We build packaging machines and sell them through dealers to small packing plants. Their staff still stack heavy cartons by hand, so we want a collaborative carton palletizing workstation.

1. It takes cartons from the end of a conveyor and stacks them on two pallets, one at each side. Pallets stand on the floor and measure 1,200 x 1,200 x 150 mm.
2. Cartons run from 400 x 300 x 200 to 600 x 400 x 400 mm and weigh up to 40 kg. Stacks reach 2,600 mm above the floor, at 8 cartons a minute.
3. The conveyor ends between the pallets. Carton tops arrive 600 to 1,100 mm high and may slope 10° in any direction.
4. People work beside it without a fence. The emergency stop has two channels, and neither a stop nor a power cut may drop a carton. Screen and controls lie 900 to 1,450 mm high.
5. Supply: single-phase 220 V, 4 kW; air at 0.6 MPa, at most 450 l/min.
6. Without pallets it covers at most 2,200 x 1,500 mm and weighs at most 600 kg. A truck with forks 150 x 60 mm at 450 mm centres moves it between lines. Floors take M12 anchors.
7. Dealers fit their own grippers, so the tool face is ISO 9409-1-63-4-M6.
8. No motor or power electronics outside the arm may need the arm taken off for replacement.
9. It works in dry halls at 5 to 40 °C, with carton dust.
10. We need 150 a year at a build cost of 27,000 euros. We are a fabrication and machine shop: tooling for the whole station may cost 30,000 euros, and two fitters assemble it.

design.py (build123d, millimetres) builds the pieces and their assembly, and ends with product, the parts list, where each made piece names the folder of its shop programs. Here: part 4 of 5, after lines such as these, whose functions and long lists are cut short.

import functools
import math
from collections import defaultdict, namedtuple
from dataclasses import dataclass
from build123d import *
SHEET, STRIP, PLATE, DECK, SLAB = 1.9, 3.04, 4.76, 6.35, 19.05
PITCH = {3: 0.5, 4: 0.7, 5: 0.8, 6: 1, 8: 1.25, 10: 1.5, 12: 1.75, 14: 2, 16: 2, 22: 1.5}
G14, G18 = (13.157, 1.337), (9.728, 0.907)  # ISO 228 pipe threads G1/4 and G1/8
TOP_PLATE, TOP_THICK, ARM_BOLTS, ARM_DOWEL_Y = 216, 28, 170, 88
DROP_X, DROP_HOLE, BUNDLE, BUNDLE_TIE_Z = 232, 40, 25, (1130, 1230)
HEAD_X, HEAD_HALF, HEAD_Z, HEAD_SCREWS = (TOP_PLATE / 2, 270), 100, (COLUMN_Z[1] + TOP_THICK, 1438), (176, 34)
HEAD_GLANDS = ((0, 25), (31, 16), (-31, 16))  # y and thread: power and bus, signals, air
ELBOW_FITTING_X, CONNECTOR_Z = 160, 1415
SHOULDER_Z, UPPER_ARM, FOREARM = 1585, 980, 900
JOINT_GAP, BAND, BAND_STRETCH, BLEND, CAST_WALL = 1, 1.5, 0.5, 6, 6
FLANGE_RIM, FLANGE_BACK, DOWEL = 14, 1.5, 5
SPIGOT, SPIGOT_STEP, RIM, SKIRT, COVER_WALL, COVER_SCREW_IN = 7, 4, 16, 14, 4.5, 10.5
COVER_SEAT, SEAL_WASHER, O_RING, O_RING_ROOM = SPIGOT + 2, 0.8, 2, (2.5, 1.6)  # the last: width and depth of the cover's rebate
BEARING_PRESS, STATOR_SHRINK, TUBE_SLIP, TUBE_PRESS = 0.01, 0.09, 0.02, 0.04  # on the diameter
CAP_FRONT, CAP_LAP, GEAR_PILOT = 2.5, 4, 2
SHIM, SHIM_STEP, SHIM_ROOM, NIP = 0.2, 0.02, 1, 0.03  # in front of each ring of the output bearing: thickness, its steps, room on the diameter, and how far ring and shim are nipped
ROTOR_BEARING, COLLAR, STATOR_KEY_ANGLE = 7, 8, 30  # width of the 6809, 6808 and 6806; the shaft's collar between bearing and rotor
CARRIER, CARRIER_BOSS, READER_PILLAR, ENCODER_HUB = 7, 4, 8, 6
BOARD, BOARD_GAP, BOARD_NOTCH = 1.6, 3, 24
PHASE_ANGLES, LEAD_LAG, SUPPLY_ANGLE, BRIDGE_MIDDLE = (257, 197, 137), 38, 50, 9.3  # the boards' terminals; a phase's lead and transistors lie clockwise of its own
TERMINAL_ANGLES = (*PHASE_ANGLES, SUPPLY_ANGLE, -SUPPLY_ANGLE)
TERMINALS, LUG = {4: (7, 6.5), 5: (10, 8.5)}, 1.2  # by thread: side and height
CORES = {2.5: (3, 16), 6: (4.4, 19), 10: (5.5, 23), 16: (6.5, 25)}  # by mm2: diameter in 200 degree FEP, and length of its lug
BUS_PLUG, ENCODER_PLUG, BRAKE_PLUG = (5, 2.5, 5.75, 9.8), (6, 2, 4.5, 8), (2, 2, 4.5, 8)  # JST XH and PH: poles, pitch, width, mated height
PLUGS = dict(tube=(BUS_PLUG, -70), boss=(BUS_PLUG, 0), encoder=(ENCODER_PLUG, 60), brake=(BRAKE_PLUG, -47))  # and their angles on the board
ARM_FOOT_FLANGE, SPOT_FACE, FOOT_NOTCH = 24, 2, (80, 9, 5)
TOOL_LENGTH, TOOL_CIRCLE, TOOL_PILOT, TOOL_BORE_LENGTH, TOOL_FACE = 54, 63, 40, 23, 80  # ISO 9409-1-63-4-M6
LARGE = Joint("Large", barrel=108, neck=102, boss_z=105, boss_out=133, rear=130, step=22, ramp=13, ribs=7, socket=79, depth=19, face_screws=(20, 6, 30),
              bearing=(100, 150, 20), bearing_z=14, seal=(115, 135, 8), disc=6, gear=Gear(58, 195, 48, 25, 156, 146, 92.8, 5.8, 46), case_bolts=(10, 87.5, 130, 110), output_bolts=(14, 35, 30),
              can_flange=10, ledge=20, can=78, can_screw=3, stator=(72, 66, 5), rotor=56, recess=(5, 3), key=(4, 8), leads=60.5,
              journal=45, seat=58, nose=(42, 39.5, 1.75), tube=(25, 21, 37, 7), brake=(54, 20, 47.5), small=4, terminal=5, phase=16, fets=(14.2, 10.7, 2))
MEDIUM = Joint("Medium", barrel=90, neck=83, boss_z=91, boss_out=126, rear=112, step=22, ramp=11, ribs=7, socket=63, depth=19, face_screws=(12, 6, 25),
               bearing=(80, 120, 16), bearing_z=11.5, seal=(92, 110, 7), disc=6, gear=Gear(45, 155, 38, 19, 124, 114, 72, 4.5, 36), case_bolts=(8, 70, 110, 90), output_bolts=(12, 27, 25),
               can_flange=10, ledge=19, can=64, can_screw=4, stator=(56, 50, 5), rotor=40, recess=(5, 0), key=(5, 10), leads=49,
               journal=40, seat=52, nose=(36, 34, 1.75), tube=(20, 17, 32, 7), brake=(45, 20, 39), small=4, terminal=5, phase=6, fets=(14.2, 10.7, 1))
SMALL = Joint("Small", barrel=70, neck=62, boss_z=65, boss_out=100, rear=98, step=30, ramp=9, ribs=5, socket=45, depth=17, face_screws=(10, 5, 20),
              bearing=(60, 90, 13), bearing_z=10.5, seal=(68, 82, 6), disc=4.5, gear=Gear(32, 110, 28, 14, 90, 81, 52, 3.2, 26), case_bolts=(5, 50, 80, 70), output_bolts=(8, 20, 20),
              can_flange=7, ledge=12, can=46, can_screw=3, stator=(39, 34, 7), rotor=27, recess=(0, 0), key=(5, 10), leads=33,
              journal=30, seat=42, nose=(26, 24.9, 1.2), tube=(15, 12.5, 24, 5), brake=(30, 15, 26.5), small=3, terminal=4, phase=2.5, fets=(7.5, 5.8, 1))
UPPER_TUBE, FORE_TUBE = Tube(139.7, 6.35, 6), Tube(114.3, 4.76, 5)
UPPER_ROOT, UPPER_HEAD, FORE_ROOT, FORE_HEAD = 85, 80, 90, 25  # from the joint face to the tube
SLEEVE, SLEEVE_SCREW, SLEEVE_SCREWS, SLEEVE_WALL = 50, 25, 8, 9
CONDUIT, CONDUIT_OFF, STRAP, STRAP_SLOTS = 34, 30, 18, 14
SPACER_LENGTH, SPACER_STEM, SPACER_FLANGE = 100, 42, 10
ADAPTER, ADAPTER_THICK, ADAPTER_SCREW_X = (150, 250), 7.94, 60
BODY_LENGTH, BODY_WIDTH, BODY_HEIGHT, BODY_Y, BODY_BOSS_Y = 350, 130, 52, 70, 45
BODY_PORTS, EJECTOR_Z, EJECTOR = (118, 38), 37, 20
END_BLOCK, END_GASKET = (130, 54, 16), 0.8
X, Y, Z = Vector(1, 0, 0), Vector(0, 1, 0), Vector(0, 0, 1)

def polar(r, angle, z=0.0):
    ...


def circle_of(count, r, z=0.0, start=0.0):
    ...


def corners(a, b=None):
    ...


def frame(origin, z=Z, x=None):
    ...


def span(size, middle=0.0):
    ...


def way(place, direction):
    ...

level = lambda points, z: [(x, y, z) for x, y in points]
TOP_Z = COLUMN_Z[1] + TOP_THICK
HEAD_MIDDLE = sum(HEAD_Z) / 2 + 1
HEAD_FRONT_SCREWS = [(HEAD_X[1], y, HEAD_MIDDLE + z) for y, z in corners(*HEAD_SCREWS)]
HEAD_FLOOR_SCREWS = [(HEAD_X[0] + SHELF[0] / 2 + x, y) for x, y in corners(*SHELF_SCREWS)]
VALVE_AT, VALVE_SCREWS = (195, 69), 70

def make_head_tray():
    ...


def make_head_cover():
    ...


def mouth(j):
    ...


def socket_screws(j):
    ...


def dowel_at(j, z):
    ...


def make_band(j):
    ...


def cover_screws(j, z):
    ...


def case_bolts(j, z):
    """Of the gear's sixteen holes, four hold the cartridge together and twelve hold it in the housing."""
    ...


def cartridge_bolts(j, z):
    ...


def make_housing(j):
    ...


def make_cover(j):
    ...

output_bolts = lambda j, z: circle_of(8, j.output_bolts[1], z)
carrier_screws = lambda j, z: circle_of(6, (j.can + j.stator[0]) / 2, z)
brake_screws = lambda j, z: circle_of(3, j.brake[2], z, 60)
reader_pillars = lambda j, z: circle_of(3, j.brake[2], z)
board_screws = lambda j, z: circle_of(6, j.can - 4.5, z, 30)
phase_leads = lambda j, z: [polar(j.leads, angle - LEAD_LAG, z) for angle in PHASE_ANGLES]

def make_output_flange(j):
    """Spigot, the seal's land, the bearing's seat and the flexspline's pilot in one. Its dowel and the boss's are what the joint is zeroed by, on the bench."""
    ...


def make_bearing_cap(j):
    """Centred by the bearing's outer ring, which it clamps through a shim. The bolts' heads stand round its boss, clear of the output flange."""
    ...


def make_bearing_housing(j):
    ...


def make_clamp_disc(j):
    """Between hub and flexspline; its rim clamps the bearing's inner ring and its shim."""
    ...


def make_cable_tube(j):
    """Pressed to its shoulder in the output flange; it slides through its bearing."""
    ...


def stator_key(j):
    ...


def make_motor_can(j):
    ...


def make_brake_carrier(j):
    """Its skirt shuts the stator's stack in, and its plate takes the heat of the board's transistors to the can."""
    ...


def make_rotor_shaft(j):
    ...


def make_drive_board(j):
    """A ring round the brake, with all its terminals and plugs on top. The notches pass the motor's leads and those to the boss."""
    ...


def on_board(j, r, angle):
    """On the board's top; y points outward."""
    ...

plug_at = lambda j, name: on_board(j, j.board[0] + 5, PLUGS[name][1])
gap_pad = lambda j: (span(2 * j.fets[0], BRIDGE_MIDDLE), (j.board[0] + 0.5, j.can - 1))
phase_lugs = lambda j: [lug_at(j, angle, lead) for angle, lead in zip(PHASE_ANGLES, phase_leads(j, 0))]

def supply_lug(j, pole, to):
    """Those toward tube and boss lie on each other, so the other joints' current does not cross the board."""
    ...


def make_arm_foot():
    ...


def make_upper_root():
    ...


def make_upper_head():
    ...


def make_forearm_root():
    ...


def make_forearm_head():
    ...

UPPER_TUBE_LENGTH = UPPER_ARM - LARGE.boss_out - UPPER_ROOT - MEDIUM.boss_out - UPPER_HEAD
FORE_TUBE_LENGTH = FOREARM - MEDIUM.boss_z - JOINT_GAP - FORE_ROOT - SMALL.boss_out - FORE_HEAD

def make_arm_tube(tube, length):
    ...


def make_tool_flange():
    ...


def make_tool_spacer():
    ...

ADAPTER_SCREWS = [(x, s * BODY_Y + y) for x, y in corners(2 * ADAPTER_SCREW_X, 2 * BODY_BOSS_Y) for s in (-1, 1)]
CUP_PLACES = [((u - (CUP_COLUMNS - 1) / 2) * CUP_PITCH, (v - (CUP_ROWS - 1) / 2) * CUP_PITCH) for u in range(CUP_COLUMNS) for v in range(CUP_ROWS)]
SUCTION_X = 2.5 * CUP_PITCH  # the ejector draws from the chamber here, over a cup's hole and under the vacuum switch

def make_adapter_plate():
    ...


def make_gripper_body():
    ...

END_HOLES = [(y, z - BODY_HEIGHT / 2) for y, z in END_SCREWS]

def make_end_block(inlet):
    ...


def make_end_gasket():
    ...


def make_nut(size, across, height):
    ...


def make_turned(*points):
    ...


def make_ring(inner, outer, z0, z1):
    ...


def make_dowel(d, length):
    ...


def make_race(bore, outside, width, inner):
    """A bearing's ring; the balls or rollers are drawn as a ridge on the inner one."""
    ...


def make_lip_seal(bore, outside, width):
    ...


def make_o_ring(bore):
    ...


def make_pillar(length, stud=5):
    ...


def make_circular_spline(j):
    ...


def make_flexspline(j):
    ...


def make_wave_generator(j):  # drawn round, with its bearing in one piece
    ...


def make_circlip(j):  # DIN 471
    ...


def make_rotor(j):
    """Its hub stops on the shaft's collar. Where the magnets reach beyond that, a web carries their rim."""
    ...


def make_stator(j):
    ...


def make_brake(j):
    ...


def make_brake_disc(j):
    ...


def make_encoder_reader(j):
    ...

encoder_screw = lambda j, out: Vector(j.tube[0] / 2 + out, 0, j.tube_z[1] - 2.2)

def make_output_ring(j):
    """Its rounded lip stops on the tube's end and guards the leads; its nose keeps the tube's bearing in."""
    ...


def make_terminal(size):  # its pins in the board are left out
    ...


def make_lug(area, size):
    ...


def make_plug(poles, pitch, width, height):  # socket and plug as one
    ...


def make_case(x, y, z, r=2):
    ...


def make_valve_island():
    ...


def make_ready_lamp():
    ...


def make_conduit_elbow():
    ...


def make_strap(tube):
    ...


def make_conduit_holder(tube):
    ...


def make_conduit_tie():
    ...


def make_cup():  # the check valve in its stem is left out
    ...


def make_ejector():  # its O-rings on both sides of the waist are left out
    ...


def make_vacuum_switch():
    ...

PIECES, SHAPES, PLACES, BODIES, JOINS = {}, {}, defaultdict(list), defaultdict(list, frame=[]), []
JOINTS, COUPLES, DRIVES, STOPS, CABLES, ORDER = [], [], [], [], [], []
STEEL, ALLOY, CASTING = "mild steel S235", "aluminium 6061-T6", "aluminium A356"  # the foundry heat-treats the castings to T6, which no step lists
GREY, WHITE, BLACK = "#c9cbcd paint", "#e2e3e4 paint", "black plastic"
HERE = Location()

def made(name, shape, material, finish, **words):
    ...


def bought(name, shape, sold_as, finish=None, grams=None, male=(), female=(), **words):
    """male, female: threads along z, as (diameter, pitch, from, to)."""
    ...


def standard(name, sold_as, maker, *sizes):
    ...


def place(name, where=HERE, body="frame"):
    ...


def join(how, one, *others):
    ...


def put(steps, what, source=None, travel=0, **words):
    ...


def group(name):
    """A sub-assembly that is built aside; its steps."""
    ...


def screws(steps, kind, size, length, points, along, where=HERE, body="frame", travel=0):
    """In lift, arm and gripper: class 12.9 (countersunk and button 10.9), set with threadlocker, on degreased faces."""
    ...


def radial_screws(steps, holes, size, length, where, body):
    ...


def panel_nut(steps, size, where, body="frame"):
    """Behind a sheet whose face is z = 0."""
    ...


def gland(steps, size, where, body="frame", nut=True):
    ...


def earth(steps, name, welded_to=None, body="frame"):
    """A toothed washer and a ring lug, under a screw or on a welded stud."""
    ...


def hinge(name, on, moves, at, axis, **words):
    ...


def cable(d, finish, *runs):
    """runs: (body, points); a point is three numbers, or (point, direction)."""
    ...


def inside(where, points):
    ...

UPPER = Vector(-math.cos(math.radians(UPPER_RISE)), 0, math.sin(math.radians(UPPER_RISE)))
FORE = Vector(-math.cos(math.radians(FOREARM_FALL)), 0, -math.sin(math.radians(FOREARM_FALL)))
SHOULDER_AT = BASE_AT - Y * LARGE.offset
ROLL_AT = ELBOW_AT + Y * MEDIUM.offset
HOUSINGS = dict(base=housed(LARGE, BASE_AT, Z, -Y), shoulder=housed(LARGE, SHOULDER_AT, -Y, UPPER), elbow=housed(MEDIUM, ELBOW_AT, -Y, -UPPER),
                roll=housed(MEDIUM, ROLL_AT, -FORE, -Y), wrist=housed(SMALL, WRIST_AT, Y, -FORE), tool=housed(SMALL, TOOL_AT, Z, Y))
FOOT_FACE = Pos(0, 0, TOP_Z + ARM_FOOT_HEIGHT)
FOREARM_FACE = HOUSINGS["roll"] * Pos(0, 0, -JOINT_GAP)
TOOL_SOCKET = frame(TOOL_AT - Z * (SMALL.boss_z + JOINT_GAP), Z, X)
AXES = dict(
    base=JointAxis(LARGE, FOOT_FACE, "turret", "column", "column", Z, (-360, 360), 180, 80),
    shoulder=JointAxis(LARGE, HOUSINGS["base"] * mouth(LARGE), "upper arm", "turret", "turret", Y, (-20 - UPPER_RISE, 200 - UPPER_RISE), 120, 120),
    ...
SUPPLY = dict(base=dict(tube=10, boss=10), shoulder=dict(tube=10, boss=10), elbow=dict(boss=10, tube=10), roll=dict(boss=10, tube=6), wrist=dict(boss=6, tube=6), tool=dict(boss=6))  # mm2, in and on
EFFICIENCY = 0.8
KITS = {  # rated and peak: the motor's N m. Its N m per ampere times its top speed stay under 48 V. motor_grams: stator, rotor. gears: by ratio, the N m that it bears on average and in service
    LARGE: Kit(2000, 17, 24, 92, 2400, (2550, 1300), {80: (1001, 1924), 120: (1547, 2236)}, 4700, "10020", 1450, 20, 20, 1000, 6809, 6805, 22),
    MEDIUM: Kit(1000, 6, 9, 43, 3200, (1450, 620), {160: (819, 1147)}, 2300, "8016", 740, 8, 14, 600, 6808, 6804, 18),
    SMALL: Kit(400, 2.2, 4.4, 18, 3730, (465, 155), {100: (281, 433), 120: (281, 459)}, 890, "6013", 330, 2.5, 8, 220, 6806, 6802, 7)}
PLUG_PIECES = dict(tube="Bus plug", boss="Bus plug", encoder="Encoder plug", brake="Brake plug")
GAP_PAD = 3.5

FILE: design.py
def list_joint_pieces(j):
    kit, n, r = KITS[j], lambda part: f"{j.name} {part}", j.journal / 2
    made(n("housing"), make_housing(j), CASTING, WHITE)
    made(n("cover"), make_cover(j), CASTING, WHITE)
    made(n("band"), make_band(j), "rubber EPDM", "#e2e3e4 rubber")
    made(n("output flange"), make_output_flange(j), "aluminium 7075-T6", "aluminium")
    made(n("bearing cap"), make_bearing_cap(j), "aluminium 7075-T6", "aluminium")
    made(n("bearing housing"), make_bearing_housing(j), ALLOY, "aluminium")
    made(n("clamp disc"), make_clamp_disc(j), STEEL, "steel")
    made(n("cable tube"), make_cable_tube(j), "stainless steel 304", "stainless steel")
    made(n("motor can"), make_motor_can(j), ALLOY, "aluminium")
    made(n("brake carrier"), make_brake_carrier(j), ALLOY, "aluminium")
    made(n("rotor shaft"), make_rotor_shaft(j), "steel C45", "steel")
    made(n("drive board"), make_drive_board(j), "FR4", "green plastic")
    motor = f"frameless torque motor {2 * j.stator[0]} x {j.stator[1]} with keyway, 48 V {kit.watts} W, {kit.rated} Nm at {kit.amperes} A, to {kit.rpm} rpm"
    bought(n("stator"), make_stator(j), motor, "copper", kit.motor_grams[0])
    bought(n("rotor"), make_rotor(j), motor, "blackened steel", kit.motor_grams[1])
    for piece, shape, share in (("circular spline", make_circular_spline(j), 0.46), ("flexspline", make_flexspline(j), 0.1), ("wave generator", make_wave_generator(j), 0.44)):
        for ratio, (average, service) in kit.gears.items():
            bought(n(f"{piece} {ratio}"), shape, f"strain wave reducer component set size {j.gear.size}, {ratio}:1, {service} Nm in service, {average} Nm on average", "steel", round(share * kit.gear_grams))
    bought(n("circlip"), make_circlip(j), f"circlip DIN 471 {j.nose[0]} x {j.nose[2]}", "blackened steel", round(j.nose[0] / 6), material="spring steel", flexible=True)
    brake = f"spring-applied brake 48 V {kit.brake} Nm {kit.brake_watts} W"
    bought(n("brake"), make_brake(j), brake, "blackened steel", round(0.85 * kit.brake_grams))
    bought(n("brake disc"), make_brake_disc(j), brake, "steel", round(0.15 * kit.brake_grams))
    bought(n("motor encoder ring"), make_ring(r - 0.975, r + 8, j.shaft_z[1] - 6, j.shaft_z[1]), f"absolute magnetic encoder ring {j.journal - 2} bore", "blackened steel", j.journal)
    bought(n("output encoder ring"), make_output_ring(j), f"absolute magnetic encoder ring {j.tube[0]} bore on a hub", "blackened steel", j.tube[0])
    bought(n("encoder reader"), make_encoder_reader(j), f"reader 5 V for two absolute rings, {j.journal - 2} and {j.tube[0]} bore, with a turn counter that needs no battery", "green plastic", 18)
    for ring_name, inner in (("inner", True), ("outer", False)):
        bought(f"Bearing {kit.output_bearing} {ring_name}", make_race(*j.bearing, inner), "crossed roller bearing {} x {} x {}, both rings in one piece".format(*j.bearing), "steel", kit.bearing_grams // 2)
        bought(f"Bearing {kit.bearing} {ring_name}", make_race(j.journal, j.seat, ROTOR_BEARING, inner), f"sealed ball bearing {kit.bearing}-2RS", "steel", round(0.45 * j.journal))  # these two keep the gear's grease from motor, brake and encoders
        bought(f"Bearing {kit.tube_bearing} {ring_name}", make_race(j.tube[0], *j.tube[2:], inner), f"sealed ball bearing {kit.tube_bearing}-2RS", "steel", kit.tube_bearing_grams // 2)
        bore, outside = (j.bearing[0] + SHIM_ROOM, j.seal[0]) if inner else (j.seal[1], j.bearing[1] - SHIM_ROOM)  # picked to the measured ring and its room
        bought(n(f"{ring_name} shim"), make_ring(bore / 2, outside / 2, -SHIM, 0), f"steel shim ring {bore} x {outside} x {SHIM}, from a set in steps of {SHIM_STEP}", "steel")
    bought(n("wave washer"), make_ring(j.seat / 2 - 3, j.seat / 2 - 0.3, 0, 0.6), f"wave spring washer for a {j.seat} bearing seat, 2 high when free", "blackened steel", 2, flexible=True)  # drawn flat at its fitted height
    bought(n("lip seal"), make_lip_seal(*j.seal), "rotary lip seal {} x {} x {} NBR".format(*j.seal), "black rubber", round(j.seal[0] / 4), material="rubber NBR")
    bore = 2 * (j.barrel - SPIGOT_STEP)
    bought(n("cover O-ring"), make_o_ring(bore), f"ORING {bore}x{O_RING}")
    bought(n("gap pad"), make_case(*gap_pad(j), (0, GAP_PAD)), f"thermal gap pad {GAP_PAD} thick, 6 W/mK, tacky on one side", "#8fa3b8 rubber", 5, material="silicone")


def dowel(steps, into, where, j, z, body):
    name = standard("Dowel 5x12", "ISO2338 5x12", make_dowel, DOWEL, 12)
    join("press", into, put(steps, place(name, where * Pos(dowel_at(j, z - j.depth - 5)), body), way(where, -Z), 12))


def lug(steps, j, area, where, body):
    name = f"Lug {area:g} M{j.terminal}"
    if name not in PIECES:
        bought(name, make_lug(area, j.terminal), f"tubular cable lug {area:g} mm2 M{j.terminal} with shrink sleeve", "copper")
    put(steps, place(name, where, body), way(where, Z), 30)


def lug_screws(steps, j, lugs, where, body):
    screws(steps, "Cap", j.terminal, 2 * j.terminal - 2, [at.position + Z * LUG for at in lugs], -Z, where, body)


def build_joint(name):
    axis, where = AXES[name], HOUSINGS[name]
    j, out, kit, rear = axis.size, axis.face * Pos(0, 0, JOINT_GAP), KITS[axis.size], way(where, Z)
    fixed, turning, output, (start, end), (bolt, _, long, short) = axis.housed_on, f"{name} rotor", axis.output_on, j.shaft_z, j.case_bolts
    part = lambda piece, body, z=0, at=where: place(f"{j.name} {piece}", at * Pos(0, 0, z), body)
    bearing = lambda number, z, inner, outer: [place(f"Bearing {number} {r}", where * Pos(0, 0, z), body) for r, body in (("inner", inner), ("outer", outer))]

    steps = group(f"{name} rotor")
    shaft = put(steps, part("rotor shaft", turning))
    rotor = put(steps, part("rotor", turning), rear, end - j.stator_z)
    front_bearing = put(steps, bearing(kit.bearing, j.spline_z[1], turning, fixed), -rear, j.stator_z - start + 5)
    rear_bearing = put(steps, bearing(kit.bearing, j.carrier_z + 1, turning, fixed), rear, end - j.carrier_z)
    tube_bearing = put(steps, bearing(kit.tube_bearing, end - j.tube[3], output, turning), rear, 12)
    join("glue", shaft, rotor)
    join("press", shaft, front_bearing[0], rear_bearing[0], tube_bearing[1])

    steps = group(f"{name} motor")
    can = put(steps, part("motor can", fixed))
    stator = put(steps, part("stator", fixed), rear, j.stator[1] + 10)
    key = put(steps, place(standard("Dowel {}x{}".format(*j.key), "ISO2338 {}x{}".format(*j.key), make_dowel, *j.key), where * stator_key(j) * Pos(0, 0, 0.3), fixed), way(where * stator_key(j), -Z), 15)
    join("press", can, stator, key)  # the can is heated and shrinks onto the stator, simplified; when the motor is hot, the pin alone bears its torque
    put(steps, f"@{name} rotor", rear, j.carrier_z - start + 5)
    put(steps, part("wave washer", fixed, j.carrier_z + 1 + ROTOR_BEARING), rear, end - j.carrier_z)
    carrier = put(steps, part("brake carrier", fixed), rear, end - j.stack_z[1] + 5)
    screws(steps, "Countersunk", j.can_screw, 16, carrier_screws(j, j.brake_z - 0.07), -Z, where, fixed)
    join("press", shaft, put(steps, [part("brake", fixed, j.brake_z), part("brake disc", turning, j.brake_z)], rear, end - j.brake_z + 5)[1])
    screws(steps, "Cap", j.small, j.brake[1] + 5, brake_screws(j, j.brake_z + j.brake[1]), -Z, where, fixed)
    join("glue", shaft, put(steps, part("motor encoder ring", turning), rear, 12))
    generator = put(steps, part(f"wave generator {axis.ratio}", turning), -rear, j.gear.width + 10)
    join("snap", shaft, put(steps, part("circlip", turning), -rear, 10))

    steps = group(f"{name} bearing cap")
    join("press", put(steps, part("bearing cap", fixed)), put(steps, part("lip seal", fixed, CAP_FRONT + 1), rear, 20))

    steps = group(f"{name} output")
    flange = put(steps, part("output flange", output, at=out))
    dowel(steps, flange, out, j, -JOINT_GAP, output)
    put(steps, f"@{name} bearing cap", rear, j.gear_z + 10)
    put(steps, [part("inner shim", output, j.bearing_z), part("outer shim", fixed, j.bearing_z)], rear, j.gear_z)
    join("press", flange, put(steps, bearing(kit.output_bearing, j.bearing_z, output, fixed), rear, j.gear_z)[0])
    put(steps, part("bearing housing", fixed), rear, j.gear_z)
    put(steps, part("clamp disc", output, j.disc_z, out), rear, j.spline_z[0] - j.disc_z + 5)
    flexspline = put(steps, part(f"flexspline {axis.ratio}", output, at=out), rear, j.gear.reach + 5)
    screws(steps, "Cap", *j.output_bolts[::2], output_bolts(j, j.gear_z + j.gear.boss_thick), -Z, out, output)
    tube = put(steps, part("cable tube", output, at=out), rear, j.spline_z[1])
    join("press", flange, tube)
    put(steps, part(f"circular spline {axis.ratio}", fixed), rear, j.tube_z[1] - j.spline_z[0] + 10)

    steps = group(f"{name} cartridge")
    put(steps, f"@{name} output")
    put(steps, f"@{name} motor", rear, j.tube_z[1] - start + 5)
    screws(steps, "Cap", bolt, short, cartridge_bolts(j, bolt), Z, where, fixed)
    put(steps, part("output encoder ring", output, at=out), rear, 15)
    screws(steps, "Set", 3, 4, [encoder_screw(j, 4 - TUBE_SLIP / 2)], -X, out, output)
    if name == "tool":  # no cable goes on from here
        r = j.tube[1] / 2 + 0.2
        bought("Blanking plug", make_turned((0, -2), (r + 2.5, -2), (r + 2.5, 0), (r, 0), (r, 8, -1), (0, 8)), f"blanking plug {j.tube[1]} NBR", "black rubber", 2, material="rubber NBR")
        join("press", tube, put(steps, place("Blanking plug", out * Pos(0, 0, j.tube_z[1] + 1.5) * Rot(180, 0, 0), output), rear, 12))
    put(steps, [place("Reader pillar", where * Pos(at), fixed) for at in reader_pillars(j, j.reader_z - READER_PILLAR)], rear, 20)
    put(steps, part("encoder reader", fixed, j.reader_z), rear, 15)
    screws(steps, "Cap", 3, 6, reader_pillars(j, j.reader_z + BOARD), -Z, where, fixed)

    steps = group(f"{name} board")
    board = put(steps, part("drive board", fixed, j.board_z))
    terminals = [place(f"Terminal M{j.terminal}", where * on_board(j, j.terminal_r, angle), fixed) for angle in TERMINAL_ANGLES]
    plugs = [place(piece if to != "tube" or to in SUPPLY[name] else "Bus terminator", where * plug_at(j, to), fixed) for to, piece in PLUG_PIECES.items()]
    join("solder", board, *put(steps, terminals + plugs, rear, 15), *put(steps, [place("Board spacer", where * Pos(at), fixed) for at in board_screws(j, j.brake_z)], -rear, 8))

    steps = group(f"{name} joint")
    put(steps, part("housing", fixed))
    put(steps, f"@{name} cartridge", -rear, j.tube_z[1] + 10)
    screws(steps, "Cap", bolt, long, case_bolts(j, bolt), Z, where, fixed)
    join("glue", carrier, *put(steps, [place(f"{j.name} gap pad", where * on_board(j, 0, angle) * Pos(0, 0, -BOARD - BOARD_GAP), fixed) for angle in PHASE_ANGLES], rear, 50))
    put(steps, f"@{name} board", rear, 50)
    screws(steps, "Cap", 3, 10, board_screws(j, j.board_z + BOARD), -Z, where, fixed)
    for at in phase_lugs(j):
        lug(steps, j, j.phase, where * at, fixed)
    lug_screws(steps, j, phase_lugs(j), where, fixed)

    child = output if axis.parent == fixed else fixed
    hinge(name, axis.parent, child, (where * Pos(0, 0, j.bearing_z + j.bearing[2] / 2)).position, axis.direction, range=list(axis.range))
    hinge(turning, fixed, turning, (where * Pos(0, 0, j.stator_z)).position, axis.direction)
    COUPLES.append(dict(follows=turning, drive=name, ratio=-axis.ratio if child == output else axis.ratio, between=[generator, flexspline], unit=True))
    rated, peak = (min(int(torque * axis.ratio * EFFICIENCY), borne) for torque, borne in zip((kit.rated, kit.peak), kit.gears[axis.ratio]))  # the board keeps to what the gear bears
    DRIVES.append(dict(joint=name, by=[stator, rotor], rated=rated, peak=peak, speed=axis.speed, brake=True))


def close_joint(name):
    """When the links are joined and their leads drawn in, these are put on and the cover is shut."""
    axis, where = AXES[name], HOUSINGS[name]
    j, body, rear, ways = axis.size, axis.housed_on, way(where, Z), sorted(SUPPLY[name])
    for to in ways:
        for pole in (1, -1):
            lug(ORDER, j, SUPPLY[name][to], where * supply_lug(j, pole, to), body)
    lug_screws(ORDER, j, [supply_lug(j, pole, ways[-1]) for pole in (1, -1)], where, body)
    put(ORDER, place(f"{j.name} cover O-ring", where * Pos(0, 0, j.seam + O_RING_ROOM[1] / 2), body), rear, 15)
    put(ORDER, place(f"{j.name} cover", where * Pos(0, 0, j.seam), body), rear, 30)
    put(ORDER, [place("Sealing washer M4", where * Pos(at), body) for at in cover_screws(j, j.seam + COVER_SEAT)], rear, 20)
    screws(ORDER, "Cap", 4, 10, cover_screws(j, j.seam + COVER_SEAT + SEAL_WASHER), -Z, where, body, travel=20)


def close_face(steps, j, face, body):
    radial_screws(steps, socket_screws(j), *j.face_screws[1:], face, body)
    put(steps, place(f"{j.name} band", face, body), in_place="opened")


def build_link(name, tube, length, body, ends):
    """ends: piece, its joint face, the way from there to the tube, how far, and the joint size if it has a spigot."""
    steps, start = group(name), ends[0][1] * Pos(0, 0, ends[0][2] * ends[0][3])
    where = frame(start.position, way(start, Z * ends[0][2]), way(start, X))
    pipe = put(steps, place(made(f"{name.capitalize()} tube", make_arm_tube(tube, length), ALLOY, WHITE), where, body))
    for piece, face, sign, distance, j in ends:
        end = put(steps, place(piece, face, body), way(face, -Z * sign), SLEEVE + 5)
        join("glue", pipe, end)
        if j:
            dowel(steps, end, face, j, 0, body)
    radial_screws(steps, SHAPES[f"{name.capitalize()} tube"].holes, tube.screw, 16 if tube.screw > 5 else 12, where, body)
    return [frame((where * Pos(0, 0, z)).position, way(where, Z), Y.cross(way(where, Z))) for z in (SLEEVE_SCREW, length - SLEEVE_SCREW)]

def build_arm():
    bought("Reader pillar", make_pillar(READER_PILLAR), f"hex standoff M3 x {READER_PILLAR}, male and female", "brass", 2, male=(3, 0.5, 0, -5))
    bought("Board spacer", make_ring(1.65, 3, 0, BOARD_GAP), f"solder-on spacer 6 x 3.3 x {BOARD_GAP}", "tin", 0.5)
    for size, amperes in ((4, 85), (5, 130)):
        bought(f"Terminal M{size}", make_terminal(size), f"solder-in screw terminal M{size}, {amperes} A", "tin", 2 * size - 6)
    for name, sizes, sold_as in (("Bus plug", BUS_PLUG, "JST XH 5-pole 3 A"), ("Bus terminator", BUS_PLUG, "JST XH 5-pole, with 120 ohm across the bus in its plug"),
                                 ("Encoder plug", ENCODER_PLUG, "JST PH 6-pole 2 A"), ("Brake plug", BRAKE_PLUG, "JST PH 2-pole 2 A")):
        bought(name, make_plug(*sizes), f"keyed socket and plug {sold_as}", "white plastic", 1)
    bought("Sealing washer M4", make_ring(2.05, 3.5, 0, SEAL_WASHER), "sealing washer 4 x 7, copper", "copper")
    for j in KITS:
        list_joint_pieces(j)
    for name in AXES:
        build_joint(name)
    mouths = {name: HOUSINGS[name] * mouth(axis.size) for name, axis in AXES.items()}
    for name, maker in (("Upper arm root", make_upper_root), ("Upper arm head", make_upper_head), ("Forearm root", make_forearm_root), ("Forearm head", make_forearm_head)):
        made(name, maker(), ALLOY, WHITE)
    upper = build_link("upper arm", UPPER_TUBE, UPPER_TUBE_LENGTH, "upper arm", [("Upper arm root", mouths["shoulder"], 1, UPPER_ROOT, LARGE), ("Upper arm head", mouths["elbow"], 1, UPPER_HEAD, MEDIUM)])
    fore = build_link("forearm", FORE_TUBE, FORE_TUBE_LENGTH, "forearm", [("Forearm root", FOREARM_FACE, -1, FORE_ROOT, None), ("Forearm head", mouths["wrist"], 1, FORE_HEAD, SMALL)])
    standard("Dowel 8x20", "ISO2338 8x20", make_dowel, 8, 20)
    join("press", "Top plate-1", *put(ORDER, [place("Dowel 8x20", Pos(0, s * ARM_DOWEL_Y, TOP_Z - 11), "column") for s in (-1, 1)], Z, 20))
    put(ORDER, place(made("Arm foot", make_arm_foot(), CASTING, WHITE), FOOT_FACE, "column"), Z, 20)
    screws(ORDER, "Cap", 16, 45, level(corners(ARM_BOLTS), TOP_Z + ARM_FOOT_FLANGE - SPOT_FACE), -Z, body="column")
    tool_flange = place(made("Tool flange", make_tool_flange(), ALLOY, WHITE), TOOL_SOCKET, "gripper")
    for name, first, second, source, face, body in (("shoulder and upper arm", "shoulder joint", "upper arm", UPPER, "shoulder", "upper arm"),  # in this order the driver reaches all round
                                                    ("turret", "base joint", "shoulder and upper arm", -Y, "base", "turret")):
        put(steps := group(name), f"@{first}")
        put(steps, f"@{second}", source, 40)
        close_face(steps, LARGE, mouths[face], body)
    for what, source, j, face, body in (("@turret", Z, LARGE, FOOT_FACE, "column"), ("@elbow joint", UPPER, MEDIUM, mouths["elbow"], "upper arm"), ("@roll joint", Y, MEDIUM, mouths["roll"], "roll housing"),
                                        ("@forearm", FORE, MEDIUM, FOREARM_FACE, "forearm"), ("@wrist joint", FORE, SMALL, mouths["wrist"], "forearm"),
                                        ("@tool joint", -Y, SMALL, mouths["tool"], "tool housing"), (tool_flange, -Z, SMALL, TOOL_SOCKET, "gripper")):
        put(ORDER, what, source, 40)
        close_face(ORDER, j, face, body)
    for name in AXES:
        close_joint(name)
    bought("Arm connector", make_turned((0, -9), (12, -9), (12, 0), (16, 0), (16, 8), (14.5, 8), (14.5, 26, -1), (0, 26)), "keyed circular connector M24x1.5, two poles 48 V 80 A and five for bus and stop lines", "nickel", 90,
           male=(24, 1.5, 0, -9))  # socket and plug as one
    put(ORDER, place("Arm connector", frame((LARGE.neck + 1.5, 0, CONNECTOR_Z), X), "column"), X, 15)
    holders = []
    for name, tube, body, stations in (("Upper arm", UPPER_TUBE, "upper arm", upper), ("Forearm", FORE_TUBE, "forearm", fore)):
        clamp = f"conduit holder {CONDUIT} on a worm-drive band clamp {round(tube.d)}"
        bought(f"{name} strap", make_strap(tube), clamp, "stainless steel", 60, flexible=True)
        bought(f"{name} conduit holder", make_conduit_holder(tube), clamp, BLACK, 45)
        for where in stations:
            join("clamp", f"{name} tube-1", put(ORDER, place(f"{name} strap", where, body), in_place="opened"))
            put(ORDER, place(f"{name} conduit holder", where, body), way(where, X), 20)
            holders.append(((where * Pos(tube.d / 2 + CONDUIT_OFF, 0, 0)).position, way(where, Z)))
    return holders


ELBOW_FITTING = frame((ELBOW_FITTING_X, -HEAD_HALF, HEAD_MIDDLE - 2), -Y, -X)


def build_head_box():
    tray, cover = group("head tray"), group("head cover")
    earth(tray, "head", put(tray, place(made("Head tray", make_head_tray(), STEEL, GREY), HERE, "column")), "column")
    for y, thread in HEAD_GLANDS:
        gland(tray, thread, frame((DROP_X, y, HEAD_Z[0]), -Z, Y), "column")
    where = Pos(*VALVE_AT, HEAD_Z[0] + SHEET)
    put(tray, place(bought("Valve island", make_valve_island(), "two solenoid valves 3/2 24 V 2 W, normally open, on a manifold", "#3a3d42 plastic", 260), where, "column"), Z, 70)
    screws(tray, "Button", 4, 6, [(x, 0, -SHEET) for x in span(VALVE_SCREWS)], Z, where, "column")
    where = frame((HEAD_X[1], 0, HEAD_MIDDLE - 4), X, Y)
    bought("Ready lamp", make_ready_lamp(), "square signal lamp 24 V 0.5 W M22", "#3fc878 plastic", 20, male=(22, 1.5, 0, -18))
    put(tray, place("Ready lamp", where, "column"), X, 25)
    panel_nut(tray, 22, where, "column")
    hood = put(cover, place(made("Head cover", make_head_cover(), STEEL, GREY), HERE, "column"))
    bought("Weld nut M4", make_nut(4, 9, 3.5), "weld nut DIN 929 M4", "steel", 1, female=(4, PITCH[4], 0, 3.5))
    join("weld", hood, *put(cover, [place("Weld nut M4", frame(Vector(at) - X * 2 * SHEET, -X, Z), "column") for at in HEAD_FRONT_SCREWS], -X, 10))
    put(cover, place(bought("Conduit elbow", make_conduit_elbow(), f"conduit elbow fitting {CONDUIT}, M32x1.5", BLACK, 70, male=(32, 1.5, 0, -10)), ELBOW_FITTING, "column"), -Y, 15)
    panel_nut(cover, 32, ELBOW_FITTING, "column")
    put(ORDER, "@head tray", X, 40)
    screws(ORDER, "Button", 5, 8, level(HEAD_FLOOR_SCREWS, TOP_Z + SHEET), -Z, body="column")
    put(ORDER, "@head cover", Z, 40)
    screws(ORDER, "Button", 4, 8, HEAD_FRONT_SCREWS, -X, body="column")
    bought("Bundle tie", make_ring(BUNDLE / 2, BUNDLE / 2 + 1.2, 0, 8), "cable tie 8 wide", BLACK, 2)  # pulled tight on the six leads
    put(ORDER, [place("Bundle tie", Pos(DROP_X, 0, z), "column") for z in BUNDLE_TIE_Z], in_place="tied")


FLANGE_FACE = TOOL_SOCKET * Pos(0, 0, -TOOL_LENGTH)
ADAPTER_AT = FLANGE_FACE * Pos(0, 0, -SPACER_LENGTH - ADAPTER_THICK)
BODY_AT = [ADAPTER_AT * Pos(0, s * BODY_Y, -BODY_HEIGHT) for s in (-1, 1)]
INLET_X = -(BODY_LENGTH + END_BLOCK[2]) / 2 - END_GASKET
INLET_TOP = (BODY_HEIGHT + END_BLOCK[1]) / 2


def build_gripper():
    made("Gripper body", make_gripper_body(), "aluminium 6063-T6", "aluminium")
    made("Inlet block", make_end_block(True), ALLOY, "black anodised aluminium")
    made("Exhaust block", make_end_block(False), ALLOY, "black anodised aluminium")
    made("End gasket", make_end_gasket(), "rubber NBR", "black rubber")
    bought("Suction cup", make_cup(), "bellows suction cup 41, G1/4, with check valve", "#1456d0 plastic", 14, male=(*G14, 0, 5.5), material="silicone")
    bought("Ejector", make_ejector(), "multi-stage ejector cartridge 20 with seals and silencer, 200 l/min", "#3a3d42 plastic", 90)
    bought("Air fitting", make_turned((3, -7), (G18[0] / 2, -7), (G18[0] / 2, 0), (7, 0), (7, 18, -1), (4, 18), (4, 4), (3, 4)), "push-in fitting G1/8 for 8 mm tube", "nickel", 12, male=(*G18, 0, -7))
    bought("Vacuum switch", make_vacuum_switch(), "vacuum switch M5 24 V", "white plastic", 10, male=(5, 0.8, 0, -5))
    for k, where in enumerate(BODY_AT):
        steps = group(f"gripper body {k + 1}")
        put(steps, place("Gripper body", where, "gripper"))
        put(steps, place("Ejector", where * frame((-BODY_LENGTH / 2, 0, EJECTOR_Z), X), "gripper"), -X, BODY_LENGTH + 5)
        for name, s in (("Inlet block", -1), ("Exhaust block", 1)):
            end = where * frame((s * BODY_LENGTH / 2, 0, BODY_HEIGHT / 2), s * X, s * Y)
            put(steps, place("End gasket", end, "gripper"), s * X, 10)
            put(steps, place(name, end * Pos(0, 0, END_GASKET), "gripper"), s * X, 10)
            screws(steps, "Button", 5, 25, level(END_HOLES, END_GASKET + END_BLOCK[2]), -Z, end, "gripper")
        put(steps, place("Air fitting", where * Pos(INLET_X, 0, INLET_TOP), "gripper"), Z, 12)
        put(steps, place("Vacuum switch", where * Pos(SUCTION_X, 0, BODY_HEIGHT), "gripper"), Z, 10)
        put(steps, [place("Suction cup", where * Pos(*at), "gripper") for at in CUP_PLACES], -Z, 10)
    steps = group("tool spacer")
    spacer = put(steps, place(made("Tool spacer", make_tool_spacer(), ALLOY, "aluminium"), FLANGE_FACE, "gripper"))
    join("press", spacer, put(steps, place(standard("Dowel 6x12", "ISO2338 6x12", make_dowel, 6, 12), FLANGE_FACE * Pos(TOOL_CIRCLE / 2, 0, -6.5), "gripper"), Z, 10))
    put(ORDER, "@tool spacer", -Z, 10)
    screws(ORDER, "Cap", 6, 20, circle_of(4, TOOL_CIRCLE / 2, -SPACER_FLANGE, 45), Z, FLANGE_FACE, "gripper")
    put(ORDER, place(made("Adapter plate", make_adapter_plate(), ALLOY, "aluminium"), ADAPTER_AT, "gripper"), -Z, 10)
    screws(ORDER, "Countersunk", 6, 16, circle_of(4, TOOL_CIRCLE / 2, 0.08), Z, ADAPTER_AT, "gripper")
    for k in range(len(BODY_AT)):
        put(ORDER, f"@gripper body {k + 1}", -Z, 30)
    screws(ORDER, "Cap", 6, 16, level(ADAPTER_SCREWS, ADAPTER_THICK), -Z, ADAPTER_AT, "gripper")
    bought("Conduit tie", make_conduit_tie(), "double cable tie 11 wide", BLACK, 6)
    for z in (-32, -50):
        join("tie", spacer, put(ORDER, place("Conduit tie", FLANGE_FACE * Pos(0, 0, z) * Rot(0, 0, -90), "gripper"), in_place="tied"))


# ---------------------------------------------------------------- cables
BUS, FLEXING_CORE = 5.5, 8.5  # CAN with both stop lines; 16 mm2 for the loop in the mast
POLES = {1: "orange rubber", -1: "blue rubber", 0: "green rubber"}  # 48 V, its return, the bus


def wire_arm():
    """Supply and bus go from board to board: through the cable tube and under the cover, or through the board's notch and the window to the boss."""
    in_tube = lambda pole, z: polar(3.15, 120 * pole, z)

    def lug_end(where, area):
        d, length = CORES[area]
        return (where * Pos(length, 0, d / 2 + 0.7)).position, way(where, -X)

    def plug_top(j, name):
        return plug_at(j, name).position + Z * PLUGS[name][0][3], -Z

    def tube_way(name, pole):  # from the joint face to the board
        axis, j = AXES[name], AXES[name].size
        top, low, r = j.top - COVER_WALL - BUS / 2 - 0.3, j.tube_z[1] - 14, (j.brake[0] + j.terminal_r) / 2
        if pole:
            points = [(polar(14, 135 * pole, top), polar(1, 135 * pole)), (polar(r, 112 * pole, (top + j.brake_z + j.brake[1]) / 2 + 1), polar(1, 62 * pole, -0.4)), lug_end(supply_lug(j, pole, "tube"), SUPPLY[name]["tube"])]
        else:
            points = [(polar(13, -88, top), polar(1, -80)), (plug_top(j, "tube")[0] + polar(-11, -70, 15), polar(1, -70, -0.45)), plug_top(j, "tube")]
        return [(axis.output_on, inside(axis.face, [(in_tube(pole, j.tube_z[0]), Z)])), (axis.housed_on, inside(HOUSINGS[name], [(in_tube(pole, low), Z), *points]))]

    def boss_way(name, pole):  # from the board to the boss
        axis, j, y = AXES[name], AXES[name].size, 6.2 * pole
        start = [lug_end(supply_lug(j, pole, "boss"), SUPPLY[name]["boss"])] if pole else [plug_top(j, "boss")]
        points = [((j.can + 6, y, j.board_z - 6), -Z), ((j.barrel - 3, y, j.window_z[0] + 10), (0.65, 0, -0.75))]
        return [(axis.housed_on, inside(HOUSINGS[name], [(at, -heading) for at, heading in start] + points))]

    back = lambda runs: [(body, [(at, -Vector(heading)) for at, heading in points[::-1]]) for body, points in runs[::-1]]
    for pole, finish in POLES.items():
        along = lambda body, at, heading, distances: [(body, [(at + heading * d + Y * 7 * pole, heading) for d in distances])]
        lead = lambda name, to, *runs: cable(CORES[SUPPLY[name][to]][0] if pole else BUS, finish, *runs)
        foot = [("column", [((LARGE.neck - 7.5, 5.7 * pole, CONNECTOR_Z), -X), ((45, 5.7 * pole, CONNECTOR_Z), -X)])]
        lead("base", "tube", *foot, *tube_way("base", pole))
        lead("shoulder", "tube", *boss_way("base", pole), *tube_way("shoulder", pole))
        lead("elbow", "boss", *boss_way("shoulder", pole), *along("upper arm", SHOULDER_AT, UPPER, (190, UPPER_ARM - 170)), *back(boss_way("elbow", pole)))
        lead("roll", "boss", *back(tube_way("elbow", pole)), *back(boss_way("roll", pole)))
        lead("wrist", "boss", *back(tube_way("roll", pole)), *along("forearm", ROLL_AT, FORE, (200, FOREARM - 150)), *back(boss_way("wrist", pole)))
        lead("tool", "boss", *back(tube_way("wrist", pole)), *back(boss_way("tool", pole)))
    for name, axis in AXES.items():
        j, lead = axis.size, lambda d, finish, *points: cable(d, finish, (axis.housed_on, inside(HOUSINGS[name], points)))
        for start, hole, where in zip(phase_leads(j, j.stator_end), phase_leads(j, j.brake_z - 1), phase_lugs(j)):
            lead(CORES[j.phase][0], "red rubber", (start, Z), (hole, Z), lug_end(where, j.phase))
        lead(2.5, "yellow rubber", (polar(j.brake[2], -16, j.brake_z + j.brake[1]), Z), plug_top(j, "brake"))
        lead(2.5, "grey rubber", (polar(j.journal / 2 + 8, PLUGS["encoder"][1], j.reader_z + BOARD / 2), polar(1, PLUGS["encoder"][1])), plug_top(j, "encoder"))
